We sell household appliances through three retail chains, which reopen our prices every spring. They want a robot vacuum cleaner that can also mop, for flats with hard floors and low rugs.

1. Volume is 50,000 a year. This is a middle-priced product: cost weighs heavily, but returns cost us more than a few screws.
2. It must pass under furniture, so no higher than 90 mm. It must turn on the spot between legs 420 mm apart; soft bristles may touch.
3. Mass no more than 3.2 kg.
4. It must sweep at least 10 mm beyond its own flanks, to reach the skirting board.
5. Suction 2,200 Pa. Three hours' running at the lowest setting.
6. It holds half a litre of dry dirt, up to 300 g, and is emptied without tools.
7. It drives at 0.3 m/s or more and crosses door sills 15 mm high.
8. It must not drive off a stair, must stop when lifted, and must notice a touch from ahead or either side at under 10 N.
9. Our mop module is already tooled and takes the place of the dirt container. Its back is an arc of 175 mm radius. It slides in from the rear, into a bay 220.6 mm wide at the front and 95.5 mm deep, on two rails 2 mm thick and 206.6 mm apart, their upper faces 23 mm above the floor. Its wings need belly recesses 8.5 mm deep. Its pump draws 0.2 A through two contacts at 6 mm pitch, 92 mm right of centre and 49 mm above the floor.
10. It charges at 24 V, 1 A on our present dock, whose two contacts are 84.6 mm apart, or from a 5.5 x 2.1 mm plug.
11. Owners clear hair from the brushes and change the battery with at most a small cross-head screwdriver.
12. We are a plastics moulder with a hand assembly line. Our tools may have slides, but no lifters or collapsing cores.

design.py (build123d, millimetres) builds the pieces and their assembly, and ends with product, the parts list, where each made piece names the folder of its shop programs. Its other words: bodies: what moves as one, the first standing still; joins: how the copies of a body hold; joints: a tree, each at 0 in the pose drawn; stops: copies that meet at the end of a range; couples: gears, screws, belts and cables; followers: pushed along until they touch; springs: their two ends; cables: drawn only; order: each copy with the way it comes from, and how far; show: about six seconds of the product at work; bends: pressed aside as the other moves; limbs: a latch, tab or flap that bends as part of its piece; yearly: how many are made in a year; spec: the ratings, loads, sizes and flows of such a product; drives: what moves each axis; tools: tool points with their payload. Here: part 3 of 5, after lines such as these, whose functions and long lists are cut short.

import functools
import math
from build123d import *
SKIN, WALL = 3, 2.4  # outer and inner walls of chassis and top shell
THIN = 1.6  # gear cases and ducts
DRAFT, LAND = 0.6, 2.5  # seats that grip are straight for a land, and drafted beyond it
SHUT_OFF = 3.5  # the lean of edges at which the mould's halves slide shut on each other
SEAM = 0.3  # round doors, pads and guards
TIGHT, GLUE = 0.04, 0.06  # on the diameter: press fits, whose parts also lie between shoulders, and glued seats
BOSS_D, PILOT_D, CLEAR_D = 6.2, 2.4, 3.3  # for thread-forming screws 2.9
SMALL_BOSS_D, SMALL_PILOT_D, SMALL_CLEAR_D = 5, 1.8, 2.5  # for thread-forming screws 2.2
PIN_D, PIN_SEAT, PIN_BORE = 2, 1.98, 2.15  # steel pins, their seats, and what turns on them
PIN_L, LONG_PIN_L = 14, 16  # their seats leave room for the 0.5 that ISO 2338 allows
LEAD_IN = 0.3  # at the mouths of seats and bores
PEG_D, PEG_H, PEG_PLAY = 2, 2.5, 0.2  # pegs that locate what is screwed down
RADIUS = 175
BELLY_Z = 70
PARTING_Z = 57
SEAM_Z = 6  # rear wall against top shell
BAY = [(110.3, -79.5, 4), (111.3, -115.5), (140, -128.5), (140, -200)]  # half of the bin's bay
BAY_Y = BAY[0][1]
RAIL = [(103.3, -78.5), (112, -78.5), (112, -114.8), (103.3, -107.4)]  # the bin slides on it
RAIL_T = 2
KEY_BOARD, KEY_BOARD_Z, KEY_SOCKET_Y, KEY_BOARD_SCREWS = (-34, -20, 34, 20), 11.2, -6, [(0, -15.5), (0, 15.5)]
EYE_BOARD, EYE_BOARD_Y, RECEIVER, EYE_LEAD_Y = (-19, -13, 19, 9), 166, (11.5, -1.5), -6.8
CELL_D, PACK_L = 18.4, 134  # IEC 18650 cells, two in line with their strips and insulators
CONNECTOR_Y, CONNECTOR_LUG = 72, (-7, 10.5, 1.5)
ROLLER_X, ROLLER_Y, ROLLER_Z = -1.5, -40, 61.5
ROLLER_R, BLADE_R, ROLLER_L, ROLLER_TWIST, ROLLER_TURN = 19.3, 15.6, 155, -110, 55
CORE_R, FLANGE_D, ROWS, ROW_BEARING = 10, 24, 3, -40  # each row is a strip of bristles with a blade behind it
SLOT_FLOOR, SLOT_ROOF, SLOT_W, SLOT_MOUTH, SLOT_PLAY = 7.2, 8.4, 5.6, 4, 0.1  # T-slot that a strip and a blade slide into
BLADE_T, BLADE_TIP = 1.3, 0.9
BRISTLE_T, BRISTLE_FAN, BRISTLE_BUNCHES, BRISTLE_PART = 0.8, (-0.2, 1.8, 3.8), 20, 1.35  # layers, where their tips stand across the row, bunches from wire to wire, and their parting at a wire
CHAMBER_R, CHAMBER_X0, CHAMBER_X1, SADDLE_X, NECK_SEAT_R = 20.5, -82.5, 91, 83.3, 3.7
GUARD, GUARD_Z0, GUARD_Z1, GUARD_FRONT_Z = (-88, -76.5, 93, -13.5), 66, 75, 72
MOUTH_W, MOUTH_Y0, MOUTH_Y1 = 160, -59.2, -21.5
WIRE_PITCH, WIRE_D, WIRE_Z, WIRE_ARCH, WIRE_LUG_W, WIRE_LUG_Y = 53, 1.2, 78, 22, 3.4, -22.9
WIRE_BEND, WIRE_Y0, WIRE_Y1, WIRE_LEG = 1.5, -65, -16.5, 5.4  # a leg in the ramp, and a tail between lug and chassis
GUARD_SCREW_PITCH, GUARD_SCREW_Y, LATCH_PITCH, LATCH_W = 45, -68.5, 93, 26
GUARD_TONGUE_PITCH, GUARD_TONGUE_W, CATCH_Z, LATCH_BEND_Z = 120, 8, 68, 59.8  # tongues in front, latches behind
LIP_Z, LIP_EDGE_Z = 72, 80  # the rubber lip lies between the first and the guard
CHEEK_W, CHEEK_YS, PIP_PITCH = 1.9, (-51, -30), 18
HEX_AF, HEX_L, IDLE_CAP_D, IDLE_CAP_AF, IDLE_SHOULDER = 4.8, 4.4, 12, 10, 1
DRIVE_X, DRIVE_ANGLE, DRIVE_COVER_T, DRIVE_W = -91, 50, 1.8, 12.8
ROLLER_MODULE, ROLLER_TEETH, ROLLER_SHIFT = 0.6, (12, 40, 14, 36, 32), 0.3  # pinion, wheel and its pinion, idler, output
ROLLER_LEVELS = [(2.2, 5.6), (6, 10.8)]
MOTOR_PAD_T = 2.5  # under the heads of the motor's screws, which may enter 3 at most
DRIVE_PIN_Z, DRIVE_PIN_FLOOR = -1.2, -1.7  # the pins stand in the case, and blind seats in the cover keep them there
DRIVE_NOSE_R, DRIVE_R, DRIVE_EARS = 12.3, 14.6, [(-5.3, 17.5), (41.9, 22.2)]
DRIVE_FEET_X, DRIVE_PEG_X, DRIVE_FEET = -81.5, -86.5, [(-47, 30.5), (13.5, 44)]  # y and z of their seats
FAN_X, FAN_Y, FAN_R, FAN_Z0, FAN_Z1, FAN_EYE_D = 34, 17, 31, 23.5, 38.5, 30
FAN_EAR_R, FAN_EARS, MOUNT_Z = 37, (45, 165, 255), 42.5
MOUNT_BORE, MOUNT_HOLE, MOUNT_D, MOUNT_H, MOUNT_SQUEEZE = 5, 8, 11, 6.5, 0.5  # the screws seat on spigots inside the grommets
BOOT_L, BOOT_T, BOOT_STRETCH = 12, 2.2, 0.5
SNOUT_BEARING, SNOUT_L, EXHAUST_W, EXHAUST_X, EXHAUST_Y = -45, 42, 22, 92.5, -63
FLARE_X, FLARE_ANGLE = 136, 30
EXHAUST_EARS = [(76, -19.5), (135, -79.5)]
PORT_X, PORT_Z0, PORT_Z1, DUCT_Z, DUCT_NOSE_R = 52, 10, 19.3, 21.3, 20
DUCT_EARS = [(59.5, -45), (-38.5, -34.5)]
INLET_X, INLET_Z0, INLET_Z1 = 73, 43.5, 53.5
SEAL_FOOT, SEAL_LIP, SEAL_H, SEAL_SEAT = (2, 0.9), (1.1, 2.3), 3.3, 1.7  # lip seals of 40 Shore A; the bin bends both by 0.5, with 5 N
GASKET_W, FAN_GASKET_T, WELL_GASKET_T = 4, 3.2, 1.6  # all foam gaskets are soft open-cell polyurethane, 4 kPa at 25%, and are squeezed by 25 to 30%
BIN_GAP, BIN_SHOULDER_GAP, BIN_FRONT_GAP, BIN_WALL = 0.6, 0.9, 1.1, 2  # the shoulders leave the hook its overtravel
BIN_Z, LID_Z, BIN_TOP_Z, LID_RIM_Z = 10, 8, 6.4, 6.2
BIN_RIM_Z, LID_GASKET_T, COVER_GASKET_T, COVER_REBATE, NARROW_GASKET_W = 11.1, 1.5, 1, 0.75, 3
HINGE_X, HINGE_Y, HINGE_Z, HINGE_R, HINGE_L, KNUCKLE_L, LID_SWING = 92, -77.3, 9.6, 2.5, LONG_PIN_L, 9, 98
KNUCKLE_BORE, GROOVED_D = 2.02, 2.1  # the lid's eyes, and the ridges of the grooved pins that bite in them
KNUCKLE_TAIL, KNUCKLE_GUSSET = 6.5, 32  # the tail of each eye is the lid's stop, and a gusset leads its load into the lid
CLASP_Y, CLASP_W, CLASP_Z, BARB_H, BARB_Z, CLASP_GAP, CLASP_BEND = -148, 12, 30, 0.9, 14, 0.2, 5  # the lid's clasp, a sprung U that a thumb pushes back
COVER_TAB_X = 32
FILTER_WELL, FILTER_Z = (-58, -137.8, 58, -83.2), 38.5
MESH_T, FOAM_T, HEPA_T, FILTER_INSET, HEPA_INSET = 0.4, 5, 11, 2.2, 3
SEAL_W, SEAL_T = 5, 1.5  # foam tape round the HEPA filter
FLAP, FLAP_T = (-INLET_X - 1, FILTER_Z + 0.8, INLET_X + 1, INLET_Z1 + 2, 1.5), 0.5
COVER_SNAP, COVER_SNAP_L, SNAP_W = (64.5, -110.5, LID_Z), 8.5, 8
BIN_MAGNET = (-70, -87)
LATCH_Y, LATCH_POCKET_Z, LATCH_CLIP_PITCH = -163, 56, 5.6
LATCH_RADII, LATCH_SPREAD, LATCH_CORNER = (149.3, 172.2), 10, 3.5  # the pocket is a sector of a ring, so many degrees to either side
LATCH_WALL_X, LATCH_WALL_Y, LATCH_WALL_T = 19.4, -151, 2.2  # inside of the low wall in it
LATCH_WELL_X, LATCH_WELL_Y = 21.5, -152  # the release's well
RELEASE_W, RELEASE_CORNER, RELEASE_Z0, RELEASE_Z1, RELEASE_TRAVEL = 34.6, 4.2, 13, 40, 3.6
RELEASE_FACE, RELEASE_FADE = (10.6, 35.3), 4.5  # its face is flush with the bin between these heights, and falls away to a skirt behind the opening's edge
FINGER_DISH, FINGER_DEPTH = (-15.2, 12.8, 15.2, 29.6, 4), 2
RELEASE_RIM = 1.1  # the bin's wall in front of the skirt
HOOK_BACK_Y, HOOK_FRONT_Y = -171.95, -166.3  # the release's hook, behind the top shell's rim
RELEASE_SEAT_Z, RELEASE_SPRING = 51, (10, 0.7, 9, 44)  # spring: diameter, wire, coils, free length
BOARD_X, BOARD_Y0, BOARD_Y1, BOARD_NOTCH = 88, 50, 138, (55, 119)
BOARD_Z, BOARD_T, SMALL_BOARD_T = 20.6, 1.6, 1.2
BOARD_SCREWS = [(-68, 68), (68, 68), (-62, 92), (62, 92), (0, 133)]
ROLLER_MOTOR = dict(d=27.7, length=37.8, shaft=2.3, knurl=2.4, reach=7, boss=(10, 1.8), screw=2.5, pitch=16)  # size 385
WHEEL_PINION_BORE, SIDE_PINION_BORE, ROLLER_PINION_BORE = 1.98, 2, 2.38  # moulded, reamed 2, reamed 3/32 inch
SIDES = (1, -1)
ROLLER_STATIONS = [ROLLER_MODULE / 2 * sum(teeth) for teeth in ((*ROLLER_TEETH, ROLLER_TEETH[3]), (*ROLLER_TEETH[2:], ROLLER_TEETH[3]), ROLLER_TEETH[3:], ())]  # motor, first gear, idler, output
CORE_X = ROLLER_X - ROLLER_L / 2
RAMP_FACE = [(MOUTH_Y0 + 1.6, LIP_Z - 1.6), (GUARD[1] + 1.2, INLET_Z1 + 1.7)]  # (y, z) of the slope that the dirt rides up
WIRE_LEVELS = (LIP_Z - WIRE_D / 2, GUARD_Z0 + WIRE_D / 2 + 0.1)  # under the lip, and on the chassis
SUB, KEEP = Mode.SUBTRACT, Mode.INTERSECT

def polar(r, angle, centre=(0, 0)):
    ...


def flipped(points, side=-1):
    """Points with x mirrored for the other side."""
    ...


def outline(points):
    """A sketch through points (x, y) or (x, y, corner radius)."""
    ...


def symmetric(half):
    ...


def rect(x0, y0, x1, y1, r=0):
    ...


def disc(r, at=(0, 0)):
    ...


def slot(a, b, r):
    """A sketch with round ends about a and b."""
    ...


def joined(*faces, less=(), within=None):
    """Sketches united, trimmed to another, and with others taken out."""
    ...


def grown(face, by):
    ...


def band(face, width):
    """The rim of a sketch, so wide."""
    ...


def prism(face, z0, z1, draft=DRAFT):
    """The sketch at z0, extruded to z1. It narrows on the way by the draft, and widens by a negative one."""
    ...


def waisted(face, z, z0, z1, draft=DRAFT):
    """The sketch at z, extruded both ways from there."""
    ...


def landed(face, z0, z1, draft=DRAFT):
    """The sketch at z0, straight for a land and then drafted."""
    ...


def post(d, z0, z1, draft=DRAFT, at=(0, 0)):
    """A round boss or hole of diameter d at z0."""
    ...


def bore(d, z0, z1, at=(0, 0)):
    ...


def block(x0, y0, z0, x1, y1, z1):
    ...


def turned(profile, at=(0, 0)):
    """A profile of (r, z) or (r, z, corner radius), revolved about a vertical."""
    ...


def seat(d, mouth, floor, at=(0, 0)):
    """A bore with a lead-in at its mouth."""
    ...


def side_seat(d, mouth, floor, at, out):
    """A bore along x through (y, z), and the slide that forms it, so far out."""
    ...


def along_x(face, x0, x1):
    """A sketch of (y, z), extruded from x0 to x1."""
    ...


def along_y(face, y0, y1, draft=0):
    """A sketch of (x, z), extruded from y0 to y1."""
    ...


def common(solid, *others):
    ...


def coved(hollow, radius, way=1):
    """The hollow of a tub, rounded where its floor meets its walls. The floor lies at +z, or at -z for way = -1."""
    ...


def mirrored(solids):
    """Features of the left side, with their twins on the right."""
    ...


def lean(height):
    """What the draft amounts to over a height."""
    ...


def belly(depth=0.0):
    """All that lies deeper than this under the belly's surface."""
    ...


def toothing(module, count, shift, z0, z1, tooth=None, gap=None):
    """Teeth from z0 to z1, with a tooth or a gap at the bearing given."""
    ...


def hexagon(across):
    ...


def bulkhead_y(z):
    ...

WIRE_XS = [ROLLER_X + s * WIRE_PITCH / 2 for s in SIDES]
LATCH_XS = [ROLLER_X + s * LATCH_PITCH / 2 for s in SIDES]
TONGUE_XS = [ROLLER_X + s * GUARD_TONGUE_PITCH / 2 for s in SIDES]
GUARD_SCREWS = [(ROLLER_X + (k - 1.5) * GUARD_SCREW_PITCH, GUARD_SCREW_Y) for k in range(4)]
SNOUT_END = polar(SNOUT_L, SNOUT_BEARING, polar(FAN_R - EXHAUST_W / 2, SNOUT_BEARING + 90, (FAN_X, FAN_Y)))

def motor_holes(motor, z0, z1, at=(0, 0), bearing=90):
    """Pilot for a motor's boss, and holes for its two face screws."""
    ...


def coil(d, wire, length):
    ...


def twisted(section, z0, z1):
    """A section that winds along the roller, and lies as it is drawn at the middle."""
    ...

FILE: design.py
def bunches(layer):
    """All that lies within the tips of one layer of bristles. Its bunches overlap those of the next layer, and part where the guard's wires comb through."""
    first, pitch = WIRE_XS[1] - CORE_X, WIRE_PITCH / BRISTLE_BUNCHES
    places = range(-BRISTLE_BUNCHES, 2 * BRISTLE_BUNCHES + 1)
    points = []
    for k in places:
        wire = k in (0, BRISTLE_BUNCHES)
        z, half = (first + k * pitch, BRISTLE_PART / 2) if wire else (first + (k + (layer - 1) / len(BRISTLE_FAN)) * pitch, 0.2)
        points += [(ROLLER_R, z - half), *([(BLADE_R, z - half), (BLADE_R, z + half)] if wire else [(CORE_R + 3 + k % 2, z)]), (ROLLER_R, z + half)]
    return turned([(0, points[0][1]), *points, (0, points[-1][1])])


def make_bristle_strip():
    """Nylon bristles, welded close to a foot that hooks under the T-slot's other lip; they fan out in three layers."""
    floor, roof, toe, face = SLOT_FLOOR + SLOT_PLAY / 2, SLOT_ROOF - SLOT_PLAY / 2, SLOT_W / 2 - SLOT_PLAY, SLOT_MOUTH / 2 - SLOT_PLAY
    back, half, ends = 2 * SLOT_PLAY + BLADE_T - SLOT_MOUTH / 2, BRISTLE_T / 2, (SLOT_PLAY, ROLLER_L - SLOT_PLAY)
    with BuildPart() as strip:
        add(twisted(outline([(floor, back), (CORE_R, back), (CORE_R, face), (roof, face), (roof, toe), (floor, toe)]), *ends))
        for layer, lean_to in enumerate(BRISTLE_FAN):
            root = back + (face - back) * (layer + 0.5) / len(BRISTLE_FAN)
            section = outline([(CORE_R - 0.3, root - half + 0.15), (ROLLER_R + 0.3, lean_to - half), (ROLLER_R + 0.3, lean_to + half), (CORE_R - 0.3, root + half - 0.15)])
            add(common(twisted(section, *ends), bunches(layer)))
    return strip.part


def wire_sweeps():
    """The angles through which a guard wire's arch falls from its crown, to the rear and to the front."""
    return [math.degrees(math.acos(1 - (WIRE_Z - z) / (WIRE_ARCH + WIRE_BEND))) for z in WIRE_LEVELS]


def wire_knees():
    """The y at which the arch has levelled out, at the rear and at the front."""
    return [ROLLER_Y + way * (WIRE_ARCH + WIRE_BEND) * math.sin(math.radians(sweep)) for way, sweep in zip((-1, 1), wire_sweeps())]


def wire_lug(x):
    """It stands out of the mouth's front wall, and is grooved from within for the wire."""
    play, arch = WIRE_D / 2 + 0.05, (ROLLER_Y, WIRE_Z - WIRE_ARCH)
    groove = joined(disc(WIRE_ARCH + play, arch), rect(ROLLER_Y, 60, WIRE_Y1 + 0.3, WIRE_LEVELS[1] + play), outline([(MOUTH_Y1, 60), (MOUTH_Y1, WIRE_LEVELS[1] + 2.2), (MOUTH_Y1 + 2.6, WIRE_LEVELS[1]), (MOUTH_Y1 + 2.6, 60)]))
    with BuildPart() as lug:
        add(prism(rect(x - WIRE_LUG_W / 2, WIRE_LUG_Y, x + WIRE_LUG_W / 2, GUARD[3] - 0.8, 0.6), GUARD_FRONT_Z, GUARD_Z0))
        add([along_x(groove, x - play, x + play), along_x(disc(ROLLER_R + 0.3, (ROLLER_Y, ROLLER_Z)), x - 3, x + 3)], mode=SUB)
        add(block(x - 3, MOUTH_Y1, GUARD_FRONT_Z - THIN + 0.2, x + 3, 0, 80) - guard_body(0.4), mode=SUB)
    return lug.part


def guard_body(less=0.0):
    x0, y0, x1, y1 = GUARD
    top, front = GUARD_Z1 - less * 1.25, GUARD_FRONT_Z - less
    side = outline([(y1 + 2, 60), (y1 + 2, front - 1.6), (MOUTH_Y1, front), (-29.5 - less / 2, front, 1.5), (-32 - less / 2, top, 2), (y0 + 4, top, 0 if less else 6), (y0 - 2, top - (2.2 if not less else 0)), (y0 - 2, 60)])
    end = outline([(x0 - 2, 60), (x1 + 2, 60), (x1 + 2, GUARD_Z1 - 5.6 - less * 1.4), (x1 - 5.5, GUARD_Z1 + 0.4 - less * 1.4), (x1 - 5.5, 80), (x0 + 1.6, 80), (x0 + 1.6, GUARD_Z1 + 0.2), (x0 - 2, GUARD_Z1 - 2.6)])
    return common(prism(rect(x0 + less, y0 + less, x1 - less, y1 - less, 3 - less), GUARD_Z0 - (less and 1), 79), along_x(side, x0 - 1, x1 + 1), along_y(end, y0 - 1, y1 + 1))


def latch_notch(x, floor):
    """In the guard's rear edge, round a latch."""
    return prism(rect(x - LATCH_W / 2, GUARD[1] - 3, x + LATCH_W / 2, GUARD[1] + 4.3), GUARD_Z1 + 0.5, floor, SHUT_OFF)

def make_roller_guard():
    y0, under = GUARD[1], GUARD_Z1 - 2
    spring = [(y0 + 5.5, under + 1), (y0 + 4.6, LATCH_BEND_Z, 2.2), (y0 + 0.1, LATCH_BEND_Z, 2.2), (y0, GUARD_Z0), (y0 + 0.1, under + 1.2),
              (y0 + 1.2, under + 1.2), (y0 + 1.35, LATCH_BEND_Z + 1.2, 1), (y0 + 3.38, LATCH_BEND_Z + 1.2, 1), (y0 + 4.18, under + 1)]
    barb = [(y0 + 0.5, 63.7), (y0 - 1.2, GUARD_Z0), (y0 - 1.2, CATCH_Z - 0.2), (y0 + 0.5, CATCH_Z - 0.2)]
    with BuildPart() as guard:
        add(guard_body())
        add(guard_body(THIN), mode=SUB)
        cheeks = [rect(ROLLER_X + s * MOUTH_W / 2 - CHEEK_W, CHEEK_YS[0], ROLLER_X + s * MOUTH_W / 2 + CHEEK_W, CHEEK_YS[1]) for s in SIDES]  # over the roller's flanges
        mouth = joined(rect(ROLLER_X - MOUTH_W / 2, MOUTH_Y0, ROLLER_X + MOUTH_W / 2, MOUTH_Y1, 0.8), less=cheeks)
        add([prism(mouth, 60, 80, 0), *(latch_notch(x, LATCH_BEND_Z) for x in LATCH_XS)], mode=SUB)
        add(along_x(disc(FLANGE_D / 2 + 0.4, (ROLLER_Y, ROLLER_Z)), ROLLER_X - MOUTH_W / 2, ROLLER_X + MOUTH_W / 2), mode=SUB)
        add([wire_lug(x) for x in WIRE_XS])
        add([common(along_x(outline(spring), x - LATCH_W / 2, x + LATCH_W / 2), waisted(rect(x - LATCH_W / 2 + 2, -80, x + LATCH_W / 2 - 2, -68), LATCH_BEND_Z + 1.2, GUARD_Z1, 58)) for x in LATCH_XS] + [along_x(outline(barb), x - 5, x + 5) for x in LATCH_XS])
        add([block(x + s * PIP_PITCH / 2 - 0.7, y0 + 0.2, under + 1, x + s * PIP_PITCH / 2 + 0.7, y0 + 1.15, under + 1.9) for x in LATCH_XS for s in SIDES])  # pips on the latches
        add([block(x - GUARD_TONGUE_W / 2, GUARD[3] - 1, GUARD_Z0, x + GUARD_TONGUE_W / 2, GUARD[3] + 2.2, CATCH_Z - 0.2) for x in TONGUE_XS])
        # Ribs that trap the roller's idle cap
        add([prism(rect(SADDLE_X + 2.6, ROLLER_Y - 5, SADDLE_X + 4.3, ROLLER_Y + 5), under + 0.5, ROLLER_Z - 1), prism(rect(SADDLE_X - 2, ROLLER_Y - 0.8, SADDLE_X + 3, ROLLER_Y + 0.8), under + 0.5, ROLLER_Z + IDLE_CAP_D / 2 + 0.1)])
        add([*(bore(SMALL_CLEAR_D, 70, 80, at) for at in GUARD_SCREWS), *(bore(4.7, GUARD_Z1 - 0.9, 80, at) for at in GUARD_SCREWS)], mode=SUB)
    return guard.part


def make_guard_ramp():
    half, (front, _) = MOUTH_W / 2, RAMP_FACE[0]
    slope = [(front, LIP_Z), *RAMP_FACE, (GUARD[1] + 1.2, INLET_Z1 + 3.8), (front - 3.2, LIP_Z - 2), (front - 3.1, LIP_Z)]
    with BuildPart() as ramp:
        add(along_x(outline(slope), ROLLER_X - half, ROLLER_X + half))
        above = along_x(outline([(front - 1, LIP_Z + 1), (front - 1, LIP_Z - 1.4), (GUARD[1], INLET_Z1 + 2.2), (GUARD[1], LIP_Z + 1)]), -100, 100)
        add([common(solid, above) for x, y in GUARD_SCREWS for solid in (post(SMALL_BOSS_D - 0.2, LIP_Z, 55, -DRAFT, (x, y)), prism(rect(x - 0.6, y, x + 0.6, front - 2), LIP_Z, 55, -DRAFT))])
        add([common(prism(slot((x, WIRE_Y0), (x, front - 3), WIRE_LUG_W / 2), LIP_Z, 55, -DRAFT), above) for x in WIRE_XS])  # seats of the wires, which lie in grooves under the lip
        add([post(SMALL_PILOT_D, LIP_Z, LIP_Z - 7, at=at) for at in GUARD_SCREWS], mode=SUB)
        play = WIRE_D / 2 + 0.05
        groove = outline([(WIRE_Y0 - play, LIP_Z + 1), (WIRE_Y0 - play, LIP_Z - 2.4), (WIRE_Y0 + play, LIP_Z - 2.4), (WIRE_Y0 + WIRE_BEND, LIP_Z - WIRE_D), (front + 1, LIP_Z - WIRE_D), (front + 1, LIP_Z + 1)])
        add([cut for x in WIRE_XS for cut in (along_x(groove, x - play, x + play), bore(WIRE_D - TIGHT / 2, LIP_Z, WIRE_LEVELS[0] - WIRE_LEG - 0.2, (x, WIRE_Y0)))], mode=SUB)
    return ramp.part


def make_guard_lip():
    half, edge = MOUTH_W / 2 - 0.4, MOUTH_Y0 + 2.7
    section = [(edge, LIP_Z), (edge - 1.3, LIP_EDGE_Z), (edge - 2.2, LIP_EDGE_Z), (edge - 2.4, LIP_Z + 1), (GUARD[1] + 5.9, LIP_Z + 1), (GUARD[1] + 5.9, LIP_Z)]
    with BuildPart() as lip:
        add(along_x(outline(section), ROLLER_X - half, ROLLER_X + half))
        add([bore(SMALL_CLEAR_D, 70, 80, at) for at in GUARD_SCREWS], mode=SUB)
    return lip.part


def make_guard_wire():
    """It arches from a lug of the guard, over the roller and under the lip."""
    (rear, front), (back, ahead), (rear_knee, front_knee) = WIRE_LEVELS, wire_sweeps(), wire_knees()
    foot, arch = (WIRE_Y0, rear - WIRE_LEG), (ROLLER_Y, WIRE_Z - WIRE_ARCH)
    with BuildPart() as wire:
        with BuildLine(Plane.YZ):
            FilletPolyline(foot, (WIRE_Y0, rear), (rear_knee, rear), radius=WIRE_BEND)
            CenterArc((rear_knee, rear + WIRE_BEND), WIRE_BEND, 270, back)
            CenterArc(arch, WIRE_ARCH, 90 + back, -back - ahead)
            CenterArc((front_knee, front + WIRE_BEND), WIRE_BEND, 270 - ahead, ahead)
            Line((front_knee, front), (WIRE_Y1, front))
        with BuildSketch(Plane((0, *foot))):
            Circle(WIRE_D / 2)
        sweep()
    return wire.part


# ---------------------------------------------------------------- roller drive


def drive_station(k):
    return polar(ROLLER_STATIONS[k], DRIVE_ANGLE)


def drive_plan(less=0.0):
    return joined(slot((0, 0), drive_station(2), DRIVE_NOSE_R - less), slot(drive_station(2), drive_station(0), DRIVE_R - less))


def drive_ears():
    return [slot(at, polar(2.5, DRIVE_ANGLE + way, at), 2.8) for at, way in zip(DRIVE_EARS, (-90, 90))]


def make_roller_case():
    floor = DRIVE_W - THIN
    with BuildPart() as case:
        add([prism(drive_plan(), DRIVE_COVER_T, DRIVE_W), *(prism(ear, DRIVE_COVER_T, 8) for ear in drive_ears())])
        add(prism(drive_plan(THIN), DRIVE_COVER_T, floor), mode=SUB)
        add([bore(6, floor + 0.5, ROLLER_LEVELS[1][1] + 0.15, drive_station(k)) for k in (1, 2, 3)])
        add([post(4.4, DRIVE_W - 0.5, DRIVE_W + 0.9, at=drive_station(k)) for k in (1, 2)])
        add([seat(4.15, ROLLER_LEVELS[1][1] + 0.15, 20), *(seat(PIN_SEAT, ROLLER_LEVELS[1][1] + 0.15, DRIVE_PIN_Z + PIN_L, drive_station(k)) for k in (1, 2))], mode=SUB)
        add([post(SMALL_PILOT_D, DRIVE_COVER_T, 9, at=at) for at in DRIVE_EARS], mode=SUB)
    return case.part


def drive_seats():
    return [(y - ROLLER_Y, ROLLER_Z - z) for y, z in DRIVE_FEET]


def foot_holes(out):
    """A screw's and a peg's hole in each foot; a slide forms them"""
    return [along_y(disc(d / 2, (x, DRIVE_X - at)), y - 0.2, y + 2.1 + out) for x, y in drive_seats() for d, at in ((CLEAR_D, DRIVE_FEET_X), (PEG_D + PEG_PLAY, DRIVE_PEG_X))]


def make_roller_cover():
    seats = drive_seats()
    wings = [rect(seats[0][0] - 4.5, seats[0][1] - 9, seats[0][0] + 22, seats[0][1] + 2.2), rect(seats[1][0] - 16, seats[1][1] - 0.2, seats[1][0] + 4.5, seats[1][1] + 12)]
    with BuildPart() as cover:
        add(prism(joined(drive_plan(), *drive_ears(), *wings), 0, DRIVE_COVER_T, 0))
        add([post(19.2, 1, 5.8), post(4.4, 1, ROLLER_LEVELS[1][0] - 0.15, at=drive_station(2)), bore(5, 1, ROLLER_LEVELS[0][0] - 0.15, drive_station(1))])
        lap = joined(band(drive_plan(THIN + 0.15), 1), less=[disc(12)]) - disc(DRIVE_R - 1.2, drive_station(1))  # it leaves the first gear free
        add([prism(face, 1, DRIVE_COVER_T + 0.35, 0) for face in lap.faces()])
        add([prism(rect(x - 4.4, y - 0.04, x + 4.4, y + 2.1), 0.5, DRIVE_X - DRIVE_FEET_X - 4) for x, y in seats])
        add(foot_holes(1), mode=SUB)
        add([landed(disc(8 - TIGHT / 2), 5, -1, -DRAFT), post(16.1 + 2 * LEAD_IN, 0, 0.4, 45), post(14, 5, 7, -2), *(bore(SMALL_CLEAR_D, -1, 3, at) for at in DRIVE_EARS)], mode=SUB)
        can = post(ROLLER_MOTOR["d"] + 0.2, 0, -5, -DRAFT, drive_station(0))
        add([post(4.4, 0, DRIVE_PIN_FLOOR - 0.9, at=drive_station(k)) - can for k in (1, 2)])  # caps over the pins, clear of the motor
        add([seat(PIN_D + 0.06, low - 0.15, DRIVE_PIN_FLOOR, drive_station(k)) for k, (low, _) in enumerate(ROLLER_LEVELS, 1)], mode=SUB)
        add([bore(5.4, 1, MOTOR_PAD_T, polar(s * ROLLER_MOTOR["pitch"] / 2, DRIVE_ANGLE + 90, drive_station(0))) for s in SIDES])
        add(motor_holes(ROLLER_MOTOR, -1, 3, drive_station(0), DRIVE_ANGLE + 90), mode=SUB)
    return cover.part


def make_roller_pinion():
    low, high = ROLLER_LEVELS[0]
    with BuildPart() as pinion:
        add(toothing(ROLLER_MODULE, ROLLER_TEETH[0], ROLLER_SHIFT, low - 0.1, high + 0.9, tooth=180))
        add(bore(ROLLER_PINION_BORE, 0, 20), mode=SUB)
    return pinion.part


def make_roller_gear():
    (low, high), (_, top) = ROLLER_LEVELS
    with BuildPart() as gear:
        add([toothing(ROLLER_MODULE, ROLLER_TEETH[1], -ROLLER_SHIFT, low, high, gap=0), toothing(ROLLER_MODULE, ROLLER_TEETH[2], ROLLER_SHIFT, high, top, tooth=180)])
        add(seat(PIN_BORE, top, 0), mode=SUB)
    return gear.part


def make_roller_idler():
    low, high = ROLLER_LEVELS[1]
    with BuildPart() as gear:
        add(toothing(ROLLER_MODULE, ROLLER_TEETH[3], -ROLLER_SHIFT, low, high, gap=0))
        add([seat(PIN_BORE, high, 0), turned([(3.2, high + 1), (7.6, high + 1), (7.5, low + 2), (3.3, low + 2)])], mode=SUB)
    return gear.part


def make_roller_output_gear():
    (low, high), mouth = ROLLER_LEVELS[1], DRIVE_X - CHAMBER_X0 + WALL + 0.6
    with BuildPart() as gear:
        add([toothing(ROLLER_MODULE, ROLLER_TEETH[4], ROLLER_SHIFT, low, high, tooth=0), post(10, low, 5, 2), landed(disc(4 + TIGHT / 2), 5, 0), post(7.9, 0, mouth), bore(4, high - 3, DRIVE_W - 0.2)])
        add([prism(hexagon(HEX_AF + 0.2), mouth + HEX_L + 0.5, mouth - 1, -DRAFT), post(4, 0, low + 1.6).moved(Pos(0, 0, -0.8)), turned([(3.4, high + 1), (7, high + 1), (6.9, low + 2), (3.5, low + 2)])], mode=SUB)
    return gear.part


# ---------------------------------------------------------------- ducts


def duct_plan(less=0.0, mouth=0.0):
    """The flat duct from the bin's port to the fan's eye."""
    x, r, y = PORT_X + 2 - less, DUCT_NOSE_R - less, bulkhead_y(PORT_Z1) + SEAL_SEAT - mouth
    corner = (-x, -64 - less / 2)
    reach = math.dist(corner, (FAN_X, FAN_Y))
    bearing = math.degrees(math.atan2(FAN_Y - corner[1], FAN_X - corner[0]) + math.asin(r / reach)) + 90
    return joined(outline([(-x, y), (x, y), (x, FAN_Y), (FAN_X, FAN_Y), polar(r, bearing, (FAN_X, FAN_Y)), (*corner, 6)]), disc(r, (FAN_X, FAN_Y)))


def make_inlet_duct():
    with BuildPart() as duct:
        add([prism(duct_plan(), DUCT_Z, PORT_Z0), *(prism(slot((x, y), (x - math.copysign(5, x), y), BOSS_D / 2 + 0.4), DUCT_Z, PORT_Z1, 0) for x, y in DUCT_EARS)])
        add([prism(duct_plan(1.8, 3), PORT_Z1, PORT_Z0 - 1, -DRAFT), bore(FAN_EYE_D, 0, 30, (FAN_X, FAN_Y)), *(bore(CLEAR_D, 15, 30, at) for at in DUCT_EARS)], mode=SUB)
    return duct.part


def make_inlet_duct_lid():
    y = bulkhead_y(PORT_Z1) + SEAL_SEAT
    with BuildPart() as lid:
        add([prism(duct_plan(0.1, -0.15), PORT_Z0, PORT_Z0 - 1.8), prism(rect(-PORT_X - 1.9, y + 0.15, PORT_X + 1.9, y + 1.8), PORT_Z0, SEAM_Z)])
        add(prism(joined(band(duct_plan(1.85, 5), 1), within=rect(-100, y + 4, 100, 100)), PORT_Z0 - 1, PORT_Z0 + 1.2, 0))  # the tongue that locates it for welding
    return lid.part


def exhaust_plan(less=0.0, past=0.0):
    """The side duct from the fan's snout; it flares out to the slots in the wall."""
    half, start = EXHAUST_W / 2 - less, polar(0.2 - past, SNOUT_BEARING, SNOUT_END)
    knee, mitre = start[1] + start[0] - EXHAUST_X, half * math.tan(math.radians(22.5))
    flare = (FLARE_X + less * math.tan(math.radians(FLARE_ANGLE / 2)), EXHAUST_Y + half)
    outer = [polar(half, 45, start), (EXHAUST_X + half, knee + mitre, 14 + half), (EXHAUST_X + half, EXHAUST_Y + half, 15 - half), flare, polar(60, FLARE_ANGLE, flare)]
    inner = [(190, EXHAUST_Y - half), (EXHAUST_X - half, EXHAUST_Y - half, 15 + half), (EXHAUST_X - half, knee - mitre, 14 - half), polar(-half, 45, start)]
    return joined(outline(outer + inner), within=disc(RADIUS - SKIN - 0.2 + past))


def make_exhaust_duct():
    ears = [slot(at, polar(5, way, at), BOSS_D / 2 + 0.4) for at, way in zip(EXHAUST_EARS, (0, 90))]
    with BuildPart() as duct:
        add([prism(exhaust_plan(), FAN_Z1, FAN_Z0 + THIN), *(prism(ear, FAN_Z1, FAN_Z1 - THIN, 0) for ear in ears)])
        add([coved(prism(exhaust_plan(THIN, 2), FAN_Z1 - THIN, FAN_Z0, -DRAFT), THIN / 2), *(bore(CLEAR_D, 30, 40, at) for at in EXHAUST_EARS)], mode=SUB)
    return duct.part


def make_exhaust_duct_lid():
    with BuildPart() as lid:
        add(prism(exhaust_plan(0.1), FAN_Z0 + THIN, FAN_Z0, 0))
        add([block(112, EXHAUST_Y + s * (EXHAUST_W / 2 - THIN - 0.05), FAN_Z0 + 1, FLARE_X - 1, EXHAUST_Y + s * (EXHAUST_W / 2 - THIN - 1.05), FAN_Z0 + THIN + 1.2) for s in SIDES])
        add([block(EXHAUST_X + s * (EXHAUST_W / 2 - THIN - 0.05), -45, FAN_Z0 + 1, EXHAUST_X + s * (EXHAUST_W / 2 - THIN - 1.05), -22, FAN_Z0 + THIN + 1.2) for s in SIDES])
    return lid.part


def seal_window(half, z0, z1):
    return rect(-half, z0, half, z1, 1.5)


def lip_seal(window):
    """A foot that is glued down, and a lip that flares outward, so that the suction presses it onto the bin."""
    (wide, thick), (root, flare) = SEAL_FOOT, SEAL_LIP
    slope = math.degrees(math.atan(flare / (SEAL_H - thick)))
    with BuildPart() as seal:
        add([prism(grown(window, wide), 0, thick, 0), prism(grown(window, root), thick, SEAL_H, -slope)])
        add([prism(window, 0, thick, 0), prism(window, thick, SEAL_H, -slope)], mode=SUB)
    return seal.part


def make_port_gasket():
    return lip_seal(seal_window(PORT_X, PORT_Z0, PORT_Z1))


def make_inlet_gasket():
    return lip_seal(seal_window(INLET_X, INLET_Z0, INLET_Z1))


def make_duct_boot():
    """It is stretched over the joint of snout and side duct."""
    section = lambda more: rect(-EXHAUST_W / 2 - more, (FAN_Z0 - FAN_Z1) / 2 - more, EXHAUST_W / 2 + more, (FAN_Z1 - FAN_Z0) / 2 + more, max(more, 0))
    with BuildPart() as boot:
        add(waisted(section(BOOT_T), 0, -BOOT_L / 2, BOOT_L / 2))
        add(waisted(section(-BOOT_STRETCH), 0, -BOOT_L, BOOT_L, -DRAFT), mode=SUB)
        add([prism(section(-BOOT_STRETCH), s * (BOOT_L / 2 - 1.8), s * BOOT_L / 2, -25) for s in SIDES], mode=SUB)
    return boot.part


def make_fan_gasket():
    with BuildPart() as foam:
        extrude(band(disc(FAN_EYE_D / 2 + GASKET_W), GASKET_W), FAN_GASKET_T)
    return foam.part


# ---------------------------------------------------------------- dust bin


def bin_rim(less=0.0):
    """The outline at the bin's open top, less so much."""
    (x0, y0, r), (x1, y1), (x2, y2), far = BAY
    less -= lean(PARTING_Z - BIN_Z)
    side, step = BIN_GAP + less, BIN_SHOULDER_GAP + 0.65 * less
    half = [(x0 - side, y0 - BIN_FRONT_GAP - less, max(r - less, 1)), (x1 - side, y1 - step), (x2 - side, y2 - step), far]
    return joined(symmetric(half), within=disc(RADIUS - BIN_GAP - less))


def bin_front(z):
    return BAY_Y - BIN_FRONT_GAP + lean(PARTING_Z - z)


def bin_radius(z):
    return RADIUS - BIN_GAP + lean(PARTING_Z - z)


def bin_inlet(out):
    """A slide forms it"""
    return along_y(rect(-INLET_X + 1, INLET_Z0, INLET_X - 1, INLET_Z1, 2), bin_front(50) - BIN_WALL - 0.2, BAY_Y + out)


def rail_grooves(out):
    """The slide of the inlet forms them too"""
    (x, _), (_, rear), (_, inner) = RAIL[0], *RAIL[2:]
    front, back = BAY_Y + out, rear - 2 * BIN_SHOULDER_GAP
    roof, floor = PARTING_Z - 0.1, PARTING_Z + RAIL_T + 0.2
    section = outline([(back, roof), (front, roof - lean(front - back)), (front, floor + 0.18 * (front - back)), (back, floor)])
    plan = outline([(x - 0.5 - lean(front - inner), front), (x - 0.5, inner - 0.6), (RAIL[1][0] + 1, back), (RAIL[1][0] + 1, front)])
    return mirrored([common(along_x(section, 100, 115), prism(plan, 50, 75, 0))])


def hinge_bores(d, length, out):
    """A slide forms each"""
    return mirrored([side_seat(d, HINGE_X + length / 2, HINGE_X - length / 2 - 0.2, (HINGE_Y, HINGE_Z), out)])


def knuckle(section, x0, x1, z):
    """A lug of the lid's hinge, drafted both ways from the parting."""
    return common(along_x(section, x0 - 1, x1 + 1), waisted(rect(x0, -120, x1, -65), z, 0, 20))


def clasp_bay(side=0.0, front=0.0):
    """It opens off the release's well, walled off from the dirt."""
    half = CLASP_W / 2 + 0.6 + side
    return rect(-half, LATCH_WELL_Y - 3.3, half, CLASP_Y + CLASP_GAP + front, 0.7 + side)


def clasp_groove(out):
    """It takes the clasp's barb; a slide forms it through the release's opening"""
    return along_y(rect(-CLASP_W / 2 - 0.2, BARB_Z - 0.05, CLASP_W / 2 + 0.2, BARB_Z + 3.5), CLASP_Y + BARB_H + CLASP_GAP, -RADIUS - out)


def clasp_taper(more=0.0):
    plan = rect(-CLASP_W / 2 - more, CLASP_Y - 8, CLASP_W / 2 + more, CLASP_Y + 3)
    return prism(plan, BIN_Z, 0).fuse(prism(plan, BIN_Z, CLASP_Z + 1, SHUT_OFF))


def clasp():
    """Its rear leg slants, to swing past the release. Its barb leads in at 20 degrees and catches square."""
    y, bend = CLASP_Y, CLASP_Z - 1.3
    outside = [(y - 6.3, LID_Z + 1), (y - 6.3, BIN_Z), (y - 4, CLASP_Z, 1.7), (y - 0.3, CLASP_Z, 1.7), (y, BARB_Z + 3), (y + BARB_H, BARB_Z + 0.6), (y + BARB_H, BARB_Z), (y, BARB_Z), (y - 0.1, BIN_TOP_Z)]
    inside = [(y - 1.3, BIN_TOP_Z), (y - 1.6, bend, 0.55), (y - 2.85, bend, 0.55), (y - 3.7, LID_Z + 1)]
    return common(along_x(outline(outside + inside), -CLASP_W, CLASP_W), clasp_taper())


def latch_well(less=0.0):
    return rect(-LATCH_WELL_X + less, -190, LATCH_WELL_X - less, LATCH_WELL_Y - less, 6 - less)


def latch_pocket(more=0.0):
    inner, outer = LATCH_RADII
    ring = band(disc(outer).moved(Rot(0, 0, 180)), outer - inner)
    sector = joined(ring, within=outline([(0, 0), *(polar(2 * RADIUS, 270 + s * LATCH_SPREAD) for s in SIDES)]))
    sector = sector.fillet_2d(LATCH_CORNER, sector.vertices())
    return grown(sector, more) if more else sector


def bin_skin(depth=0.0):
    """All that lies deeper than this in the bin's round wall."""
    return post(2 * (bin_radius(0) - depth), 0, BELLY_Z).moved(Rot(0, 0, 180))


def release_face(more=0.0, travel=0.0):
    """Seen from behind."""
    return rect(-RELEASE_W / 2 - more, RELEASE_FACE[0] - more, RELEASE_W / 2 + more, RELEASE_FACE[1] + more + travel, RELEASE_CORNER + more)


def release_opening(out):
    """In the bin's wall, open to its rim; the lid closes it. The slide of the clasp's groove forms it."""
    x = RELEASE_W / 2 + SEAM
    section = joined(release_face(SEAM, RELEASE_TRAVEL), rect(-x, BIN_RIM_Z - 1, x, RELEASE_FACE[1] - RELEASE_CORNER))
    return along_y(section, -RADIUS + 6, -RADIUS - out) - bin_skin(RELEASE_RIM + 0.05)


def snap_tab(length):
    """It stands beside a wall at x = 0. Its barb, so far from the root, leads in at 27 degrees and lets go at 45."""
    section = [(-1.7, -1), (-0.3, -1), (-0.15, length - 0.1), (0.45, length + 0.5), (0.45, length + 1), (-0.55, length + 3), (-1.35, length + 3)]
    return common(along_y(outline(section), -SNAP_W, SNAP_W), prism(rect(-3, -SNAP_W / 2, 3, SNAP_W / 2), -1, length + 4))


def make_bin():
    step = outline([(RAIL[0][0] - 0.5, -70), (112, -70), (112, RAIL[2][1] - 0.9), (RAIL[0][0] - 0.5, RAIL[3][1] - 0.4)])
    wall = lambda more: rect(-LATCH_WALL_X - more, -190, LATCH_WALL_X + more, LATCH_WALL_Y + 1.4 * more, 5 + more)
    front, top = HINGE_Y + HINGE_R, HINGE_Z - HINGE_R
    lug = outline([(front, top, HINGE_R - 0.05), (front, HINGE_Z + HINGE_R), (BAY_Y - 1.6, HINGE_Z + 7), (BAY_Y - 1.6, BIN_RIM_Z), (front - 2 * HINGE_R, BIN_RIM_Z), (front - 2 * HINGE_R, top, HINGE_R - 0.05)])
    post_at = (0, LATCH_Y)
    with BuildPart() as room:
        add(coved(common(prism(bin_rim(BIN_WALL), BIN_Z, BELLY_Z), belly(BIN_WALL)), BIN_WALL / 2))
        add([*mirrored([prism(grown(step, BIN_WALL), PARTING_Z - 0.1 - BIN_WALL, BELLY_Z, -DRAFT)]), prism(latch_pocket(BIN_WALL + 0.6), LATCH_POCKET_Z - BIN_WALL, BELLY_Z, -DRAFT)], mode=SUB)
        add([prism(band(latch_well(), 2.3), LATCH_POCKET_Z, BIN_Z - 1), post(15, LATCH_POCKET_Z, RELEASE_SEAT_Z - BIN_WALL, at=post_at)], mode=SUB)
        add(prism(joined(clasp_bay(1.6, 2.6), less=[latch_well(1)]), BIN_Z - 1, BELLY_Z, -DRAFT), mode=SUB)
    with BuildPart() as shell:
        add(prism(bin_rim(), BIN_Z, BELLY_Z + 1))
        add(belly(), mode=KEEP)
        add([room.part, block(-200, -200, 0, 200, 0, BIN_RIM_Z), prism(latch_pocket(), LATCH_POCKET_Z, BELLY_Z, -DRAFT)], mode=SUB)
        add([common(prism(joined(wall(LATCH_WALL_T), less=[wall(0)], within=latch_pocket(1)), LATCH_POCKET_Z - 1, LATCH_POCKET_Z + 2.6, 0), belly(0.3)), bore(13.8, LATCH_POCKET_Z - 1, LATCH_POCKET_Z + 1.4, post_at)])
        # Cross ribs and four clips in the pocket, and the lugs of the lid's hinges
        ribs = [rect(-LATCH_WALL_X - 1, LATCH_Y - 0.6, LATCH_WALL_X + 1, LATCH_Y + 0.6), rect(-0.6, -LATCH_RADII[1] - 1, 0.6, LATCH_WALL_Y + 1)]
        clips = [rect(LATCH_WALL_X - 2.3, y - 0.8, LATCH_WALL_X + 1, y + 0.8) for y in (LATCH_Y + s * LATCH_CLIP_PITCH / 2 for s in SIDES)]
        add([*(prism(rib, LATCH_POCKET_Z - 1, LATCH_POCKET_Z + 0.8, 0) for rib in ribs), *mirrored([prism(clip, LATCH_POCKET_Z - 0.2, LATCH_POCKET_Z + 2.2, 0) for clip in clips])])
        add(mirrored([knuckle(lug, *sorted((HINGE_X + s * (KNUCKLE_L / 2 + 0.2), HINGE_X + s * HINGE_L / 2)), BIN_RIM_Z) for s in SIDES]))
        add([post(11, RELEASE_SEAT_Z, BELLY_Z, -DRAFT, post_at), bore(5.7, 40, 60, post_at), bore(3, BELLY_Z - 0.3, BELLY_Z + 1, (0, -116))], mode=SUB)
        add([prism(rect(-PORT_X, -84, PORT_X, -75), PORT_Z1, 0, -DRAFT), bin_inlet(1)], mode=SUB)
        skirt = joined(rect(2.4 - LATCH_WELL_X, -180, LATCH_WELL_X - 2.4, LATCH_Y), within=disc(bin_radius(RELEASE_Z1 + RELEASE_TRAVEL) - RELEASE_RIM).moved(Rot(0, 0, 180)))
        add([prism(skirt, RELEASE_Z1 + RELEASE_TRAVEL, 0, -DRAFT), release_opening(1)], mode=SUB)
        add(prism(clasp_bay(), BIN_Z, LATCH_POCKET_Z - BIN_WALL), mode=SUB)
        add([*rail_grooves(1), clasp_groove(1), *hinge_bores(PIN_BORE, HINGE_L, 1)], mode=SUB)
    return shell.part


def filter_box(less):
    x0, y0, x1, y1 = FILTER_WELL
    return x0 + less, y0 + less, x1 - less, y1 - less, 6 - less


def filter_plan(less=0.0):
    return rect(*filter_box(less))


def cover_gasket_plan():
    """The outside of the gasket, and of its rebate, round the filter well and the sleeves of the cover's snaps."""
    (x, y, _), reach = COVER_SNAP, NARROW_GASKET_W
    return joined(filter_plan(1.8 - reach), rect(-x - 0.2 - reach, y - SNAP_W / 2 - 0.4 - reach, x + 0.2 + reach, y + SNAP_W / 2 + 0.4 + reach, 2))


def dirt_rim(less):
    """The top of the walls round the dirt."""
    return joined(bin_rim(less), less=[latch_well(2.7 - less), clasp_bay(less, BARB_H + less)])


def make_bin_lid():
    x0, y0, x1, y1 = FILTER_WELL
    half, sleeve = SNAP_W / 2, Pos(*COVER_SNAP)
    rear, root = HINGE_Y - HINGE_R, HINGE_Y - KNUCKLE_GUSSET
    tip = polar(KNUCKLE_TAIL, 90 - LID_SWING, polar(HINGE_Y - bin_front(HINGE_Z + KNUCKLE_TAIL), 180 - LID_SWING, (HINGE_Y, HINGE_Z)))  # it meets the bin's front wall
    eye = outline([(root, BIN_Z), (root, LID_Z), (rear - HINGE_R, BIN_TOP_Z), (HINGE_Y + HINGE_R, BIN_TOP_Z, HINGE_R), (tip[0] + 0.2, BIN_Z), tip, (rear + 0.1, HINGE_Z + HINGE_R + 0.2, HINGE_R - 0.3), (rear, BIN_Z)])
    window = rect(-CLASP_W / 2 - 0.4, CLASP_Y - 3.75, CLASP_W / 2 + 0.4, CLASP_Y + BARB_H + CLASP_GAP)
    with BuildPart() as lid:
        add(prism(bin_rim(), BIN_Z, LID_RIM_Z))
        add([prism(bin_rim(1.8), LID_Z, 0, -DRAFT), block(-200, -124, 0, 200, 0, LID_Z)], mode=SUB)  # leaves a rim at the rear
        add([prism(filter_plan(), BIN_Z - 1, FILTER_Z), bore(9, BIN_Z - 1, BIN_Z + 2.9, BIN_MAGNET)])
        add(prism(rect(x0 + 1, y1 - 2.5, x1 - 1, y1), BIN_Z - 1, PORT_Z1 + GASKET_W + 0.5))  # seat of the well's gasket
        add(prism(joined(band(dirt_rim(NARROW_GASKET_W + 0.4), 1.3), within=rect(-200, -200, 200, -90)), BIN_Z - 1, BIN_Z + 2.9, 0))  # a rib inside the gasket
        add(mirrored([knuckle(eye, HINGE_X - KNUCKLE_L / 2, HINGE_X + KNUCKLE_L / 2, BIN_Z)]))
        add([*hinge_bores(KNUCKLE_BORE, KNUCKLE_L, 1), prism(window, BIN_Z, 0, 0), prism(cover_gasket_plan(), LID_Z + COVER_REBATE, LID_Z - 1, 0)], mode=SUB)
        lintel = joined(rect(-RELEASE_W / 2 - 0.1, BIN_Z - 1, RELEASE_W / 2 + 0.1, RELEASE_FACE[0] + 1.8), less=[release_face(SEAM)])  # rounds the top of the release's opening
        add([clasp(), common(along_y(lintel, -RADIUS, LATCH_Y), bin_skin(0.1)) - bin_skin(RELEASE_RIM + 0.1)])
        add([prism(filter_plan(1.8), LID_Z, FILTER_Z - 1.8), prism(rect(-PORT_X, y1 - 4, PORT_X, -75), PORT_Z1, 0, -DRAFT), bore(6 + 2 * GLUE, BIN_Z - 0.1, 20, BIN_MAGNET)], mode=SUB)
        add([block(-8.6, HOOK_BACK_Y - 0.45, 0, 8.6, HOOK_FRONT_Y + 0.1, 12), prism(rect(COVER_TAB_X - 12, y0 - 13, COVER_TAB_X + 12, y0 - 6, 2), LID_Z + 0.8, 0, -DRAFT)], mode=SUB)  # guides the hook; room for a fingernail
        with Locations((0, (y0 + y1) / 2)), GridLocations(18, 24, 6, 2):
            add(prism(rect(-8, -10.8, 8, 10.8, 1), FILTER_Z - 3, FILTER_Z + 1, 0), mode=SUB)  # the grid under the mesh
        # Sleeves for the filter cover's snaps
        add(mirrored([prism(rect(-3.9, -half - 1.8, 1.5, half + 1.8, 1), 1, COVER_SNAP_L).moved(sleeve)]))
        add(mirrored([prism(rect(-2.3, -half - 0.2, 0, half + 0.2), COVER_SNAP_L, -1, -DRAFT).moved(sleeve)]), mode=SUB)
    return lid.part


def well_gasket_corners():
    """Round three sides of the port, between the filter well and the bin's wall."""
    leg = PORT_Z1 - BIN_Z - LID_GASKET_T
    half = [(PORT_X + GASKET_W, -GASKET_W, 3), (PORT_X + GASKET_W, leg), (PORT_X, leg), (PORT_X, 0, 1)]
    return [*half, *flipped(half)[::-1]]


def make_well_gasket():
    with BuildPart() as foam:
        extrude(outline(well_gasket_corners()), WELL_GASKET_T)
    return foam.part


def make_lid_gasket():
    """It follows the rim round the dirt, from one side of the port to the other."""
    with BuildPart() as foam:
        extrude(joined(band(dirt_rim(0.05), NARROW_GASKET_W), less=[rect(-PORT_X, -90, PORT_X, -70)]), LID_GASKET_T)
    return foam.part


def make_cover_gasket():
    (x, y, _), half = COVER_SNAP, SNAP_W / 2 + 0.4
    windows = [rect(s * (x - 2.8), y - half, s * (x + 0.2), y + half) for s in SIDES]
    with BuildPart() as foam:
        extrude(joined(cover_gasket_plan(), less=[filter_plan(1.8), rect(-PORT_X, -90, PORT_X, -70), *windows]), COVER_GASKET_T)
    return foam.part


def snap_undercuts(out):
    """Between the filter cover and its barbs; a slide forms each"""
    return mirrored([block(-0.3, -SNAP_W / 2 - 1, 0, out, SNAP_W / 2 + 1, COVER_SNAP_L + 0.75).moved(Pos(*COVER_SNAP))])

def make_filter_cover():
    x0, y0, x1, y1 = FILTER_WELL
    front, top, (x, y, _) = bin_front(BIN_Z), FILTER_Z - 1.8 - MESH_T - FOAM_T - HEPA_T, COVER_SNAP
    with BuildPart() as cover:
        add([prism(joined(rect(x0 - 3, y0 - 3, x1 + 3, front, 3), rect(COVER_TAB_X - 10, y0 - 9, COVER_TAB_X + 10, y0, 3), rect(-x - 2.7, y - 8.4, x + 2.7, y + 8.4, 2)), BIN_TOP_Z, LID_Z, 0), block(-PORT_X + 0.3, front - 1.6, LID_Z - 1, PORT_X - 0.3, front, BIN_Z)])
        add([prism(joined(band(filter_plan(1.95), 1.3), within=rect(-100, -200, 100, y1 - 6)), LID_Z, LID_Z + 3, 0), *mirrored([snap_tab(COVER_SNAP_L).moved(Pos(*COVER_SNAP))])])
        add([post(3, LID_Z - 1, top, at=(s * (x1 - 4.2), at)) for s in SIDES for at in (y0 + 12, y1 - 12)])  # posts that hold the filters down
    return cover.part


def make_mesh_screen():
    with BuildPart() as mesh:
        extrude(filter_plan(FILTER_INSET), MESH_T)
    return mesh.part


def make_foam_filter():
    with BuildPart() as foam:
        extrude(filter_plan(FILTER_INSET), FOAM_T)
    return foam.part


def make_hepa_filter():
    x0, y0, x1, y1 = FILTER_WELL
    pitch = (x1 - x0 - 10) / 26
    folds = [(x0 + 5 + k * pitch / 2, 1 + (HEPA_T - 2.8) * (k % 2)) for k in range(53)]
    with BuildPart() as hepa:
        extrude(joined(filter_plan(HEPA_INSET), less=[rect(x0 + 5.5, y0 + 5, x1 - 5.5, y1 - 5)]), HEPA_T)
        add(along_y(outline([*folds, *((x, z + 1.2) for x, z in folds[::-1])]), y0 + 4.5, y1 - 4.5))
    return hepa.part


def make_filter_seal():
    with BuildPart() as tape:
        extrude(band(filter_plan(HEPA_INSET - SEAL_T), SEAL_T), SEAL_W)
    return tape.part


def make_bin_flap():
    with BuildPart() as flap:
        extrude(rect(*FLAP), FLAP_T)
    return flap.part


def release_plan(less=0.0):
    half = LATCH_WELL_X - 2.7
    return joined(rect(-half + less, -190, half - less, LATCH_WELL_Y - 2.7 - less, 3.5 - less), within=disc(bin_radius(RELEASE_Z1) - RELEASE_RIM - SEAM - less).moved(Rot(0, 0, 180)))


def release_slide(out):
    """It forms the release's face"""
    x = RELEASE_W / 2 + 0.5
    return block(-x, -RADIUS - out, RELEASE_FACE[0] - 0.2, x, LATCH_Y, RELEASE_Z1) - bin_skin(FINGER_DEPTH + 0.6)


def make_bin_release():
    hook = outline([(HOOK_BACK_Y - 0.1, RELEASE_Z0 + 1), (HOOK_BACK_Y, SKIN + 0.3), (HOOK_BACK_Y + 0.8, SKIN + 0.3), (HOOK_FRONT_Y, SEAM_Z + 0.5), (HOOK_FRONT_Y + 0.05, RELEASE_Z0 + 1)])
    ribbed = joined(rect(-8, -180, 8, HOOK_BACK_Y + 2.4), *(rect(x - 0.9, -175, x + 0.9, -160) for x in (-6, 0, 6)))
    at, (top, foot), back = (0, LATCH_Y), RELEASE_FACE, RADIUS - 3.7
    flush = turned([(back, 0), (bin_radius(0), 0), (bin_radius(foot - RELEASE_FADE), foot - RELEASE_FADE, 12), (bin_radius(foot) - RELEASE_RIM - 2 * SEAM, foot + 0.5), (back, foot + 0.5)]).moved(Rot(0, 0, 180))
    with BuildPart() as dish:
        add(along_y(rect(*FINGER_DISH), -RADIUS, -RADIUS + 3.6, 35))
        add(bin_skin(FINGER_DEPTH), mode=SUB)
        fillet(dish.faces().filter_by(GeomType.CONE).sort_by(SortBy.AREA)[-1].edges(), 1.5)
    with BuildPart() as release:
        add(prism(release_plan(), RELEASE_Z1, top - 0.2))
        add(post(2 * back, RELEASE_Z0, 0, -DRAFT).moved(Rot(0, 0, 180)), mode=SUB)
        add(common(along_y(release_face(), -RADIUS - 1, LATCH_Y), flush))
        add([prism(release_plan(1.8), RELEASE_Z1, RELEASE_Z0 + 2), dish.part], mode=SUB)
        add([post(6.2, RELEASE_Z0 + 1, RELEASE_SEAT_Z, at=at), common(along_x(hook, -9, 9), prism(ribbed, RELEASE_Z0 + 1, 0))])
        add([post(PILOT_D, RELEASE_SEAT_Z, RELEASE_SEAT_Z - 11, at=at), post(3.2, RELEASE_Z0, RELEASE_SEAT_Z - 12.5, at=at)], mode=SUB)
    return release.part


def make_release_spring():
    return coil(*RELEASE_SPRING[:2], RELEASE_SEAT_Z - BIN_WALL - RELEASE_Z0 - 2)


# ---------------------------------------------------------------- boards; the parts stand on +z


def main_board_corners():
    x, y = BOARD_NOTCH
    half = [(BOARD_X, BOARD_Y0), (BOARD_X, y), (x + 3, y), (x, y + 3), (x, BOARD_Y1)]
    return [*half, *flipped(half)[::-1]]


def make_main_board():
    with BuildPart() as board:
        extrude(outline(main_board_corners()), BOARD_T)
        add([bore(3.2, -1, 2, at) for at in BOARD_SCREWS], mode=SUB)
    return board.part


def make_key_board():
    with BuildPart() as board:
        extrude(rect(*KEY_BOARD), SMALL_BOARD_T)
        add([bore(2.7, -1, 2, at) for at in KEY_BOARD_SCREWS], mode=SUB)
    return board.part


def make_eye_board():
    with BuildPart() as board:
        extrude(rect(*EYE_BOARD), SMALL_BOARD_T)
    return board.part


# ---------------------------------------------------------------- bought parts


def pan_screw(d, length, head_d, head_h, point):
    r, rim = d / 2, head_d / 2
    with BuildPart() as screw:
        add(turned([(0, -length), (r * (0.2 if point > 1 else 0.76), -length), (r, point - length), (r, 0), (rim, 0), (rim, 0.5 * head_h), (0.62 * rim, head_h), (0, head_h)]))
        with PolarLocations(0, 2, angular_range=180):
            add(along_y(symmetric([(0.25, 0.35 * head_h), (0.55 * rim, head_h + 0.1)]), -0.1 * d, 0.1 * d), mode=SUB)  # cross recess
    return screw.part


def tapping_screw(d, length):
    return pan_screw(d, length, *{1.6: (3, 1.33), 2.2: (4.2, 1.83), 2.9: (5.5, 2.41)}[d], 0.8 * d)


def machine_screw(d, length):  # ISO 7045
    return pan_screw(d, length, *{2: (4, 1.6), 2.5: (5, 2.1), 3: (5.6, 2.4)}[d], 0.12 * d)


def dowel(d, length):  # ISO 2338
    with BuildPart() as pin:
        add(bore(d, 0, length))
        chamfer(pin.edges().filter_by(GeomType.CIRCLE), 0.1 * d)
    return pin.part


def make_lid_pin():
    with BuildPart() as pin:
        add([dowel(PIN_D, HINGE_L), bore(GROOVED_D, HINGE_L / 3, HINGE_L * 2 / 3)])
    return pin.part


def make_roller_pin():  # ISO 2341 A
    with BuildPart() as pin:
        add(turned([(0, 0), (1.2, 0), (1.5, 0.5), (1.5, 16), (2.5, 16), (2.5, 16.7), (2.2, 17), (0, 17)]))
    return pin.part


def ring(inside, outside, length, edge=0.0):
    with BuildPart() as part:
        extrude(band(disc(outside / 2), (outside - inside) / 2), length)
        if edge:
            chamfer(part.edges().filter_by(GeomType.CIRCLE), edge)
    return part.part


def make_circlip():  # DIN 6799 3.2
    with BuildPart() as clip:
        extrude(joined(disc(3.5), less=[disc(1.6), rect(0, -1.35, 4, 1.35)]), 0.6)
    return clip.part


def make_magnet():
    with BuildPart() as magnet:
        add(bore(6, 0, 3))
        chamfer(magnet.edges().filter_by(GeomType.CIRCLE), 0.15)
    return magnet.part


def motor_can(motor, encoder=False):
    """The face on z = 0, the shaft toward +z, the face screws along y."""
    d, length, (boss_d, boss_h) = motor["d"], motor["length"], motor["boss"]
    with BuildPart() as can:
        add(turned([(0, boss_h), (boss_d / 2, boss_h), (boss_d / 2, 0), (d / 2, 0, 0.9), (d / 2, 3 - length), (d / 2 - 0.5, 3 - length), (d / 2 - 0.5, -length), (boss_d / 2, -length), (boss_d / 2, -length - 1.5), (0, -length - 1.5)]))
        add([block(s * d * 0.33 - 0.25, -1.2, -length - 3.5, s * d * 0.33 + 0.25, 1.2, -length) for s in SIDES])  # terminals
        if encoder:  # its board, two Hall sensors and the socket
            add([bore(d - 1, -length - 1.5, -length - 2.7), block(-7, 7.5, -length - 7.5, 7, 11, -length - 2.5), *(block(x - 2, -9, -length - 5.5, x + 2, -7.5, -length - 2.5) for x in (-3, 3))])
        add([bore(motor["shaft"] + 0.04, -length - 4, boss_h + 1), *(bore(motor["screw"], -3, 0, (0, s * motor["pitch"] / 2)) for s in SIDES)], mode=SUB)
    return can.part


def motor_shaft(motor, encoder=False):
    end = -motor["length"] - (6 if encoder else 1)
    with BuildPart() as shaft:
        add([bore(motor["shaft"], end, motor["reach"]), bore(motor["knurl"], motor["boss"][1] + 0.5, motor["reach"])])
        chamfer(shaft.edges().group_by(Axis.Z)[-1], 0.2)
        if encoder:
            add(bore(13, end, end + 2.6))  # magnet disc
    return shaft.part


def make_blower():
    """Volute, snout, motor and three lugs, about the fan's axis."""
    offset = FAN_R - EXHAUST_W / 2
    plan = lambda less, past: joined(disc(FAN_R - less), rect(0, offset - EXHAUST_W / 2 + less, SNOUT_L + past, FAN_R - less).moved(Rot(0, 0, SNOUT_BEARING)))
    with BuildPart() as blower:
        add([prism(plan(0, 0), FAN_Z0, FAN_Z1, 0), turned([(0, FAN_Z1), (17, FAN_Z1), (17, 56, 2), (0, 56)])])
        add([prism(slot(polar(FAN_R, b), polar(FAN_EAR_R, b), MOUNT_D / 2 + 0.3), FAN_Z1, FAN_Z1 + 2, 0) for b in FAN_EARS])
        add([prism(plan(1.4, 1), FAN_Z0 + 1.4, FAN_Z1 - 1.4, 0), bore(FAN_EYE_D - 2, 20, FAN_Z0 + 2), bore(3.1, 30, 54), *(bore(MOUNT_HOLE, 30, 50, polar(FAN_EAR_R, b)) for b in FAN_EARS)], mode=SUB)
    return blower.part


def make_impeller():
    with BuildPart() as impeller:
        add([bore(52, FAN_Z1 - 3.2, FAN_Z1 - 2), bore(3, FAN_Z1 - 3, 53.8), post(10, FAN_Z1 - 3, FAN_Z1 - 8, 20)])
        with PolarLocations(0, 9):
            add(prism(joined(band(disc(18, (12, 17)), 1), within=rect(11, -3, 26, 4)), FAN_Z0 + 2.4, FAN_Z1 - 3, 0))
    return impeller.part


def make_fan_mount():
    top, inner, waist, r = MOUNT_Z + MOUNT_SQUEEZE / 2, MOUNT_BORE / 2, MOUNT_HOLE / 2, MOUNT_D / 2
    with BuildPart() as grommet:
        add(turned([(inner, top - MOUNT_H), (r, top - MOUNT_H, 0.6), (r, FAN_Z1), (waist, FAN_Z1), (waist, FAN_Z1 + 2), (r, FAN_Z1 + 2), (r, top, 0.6), (inner, top)]))
    return grommet.part


def make_battery():
    """Four cells, two by two in a shrink sleeve, with the protection board between them."""
    r = CELL_D / 2
    with BuildPart() as pack:
        add(along_x(slot((-r, r), (r, r), r), -PACK_L / 2, PACK_L / 2))
        fillet(pack.edges().filter_by(lambda e: abs(abs(e.center().X) - PACK_L / 2) < 0.01), 1.5)
    return pack.part


def make_battery_connector():
    """The socket with its lug at +y, and the pack's plug latched into it."""
    x, y, thickness = CONNECTOR_LUG
    with BuildPart() as pair:
        add([block(-14, -6.5, 0, 2, 6.5, 8), block(2, -5.9, 0.6, 12, 5.9, 7.4), block(-3, -2, 8, 10, 2, 9.4), block(7, -2, 7, 10, 2, 8)])
        add(prism(slot((x, 0), (x, y), 3), 0, thickness, 0))
        add(bore(SMALL_CLEAR_D, -1, 3, (x, y)), mode=SUB)
    return pair.part
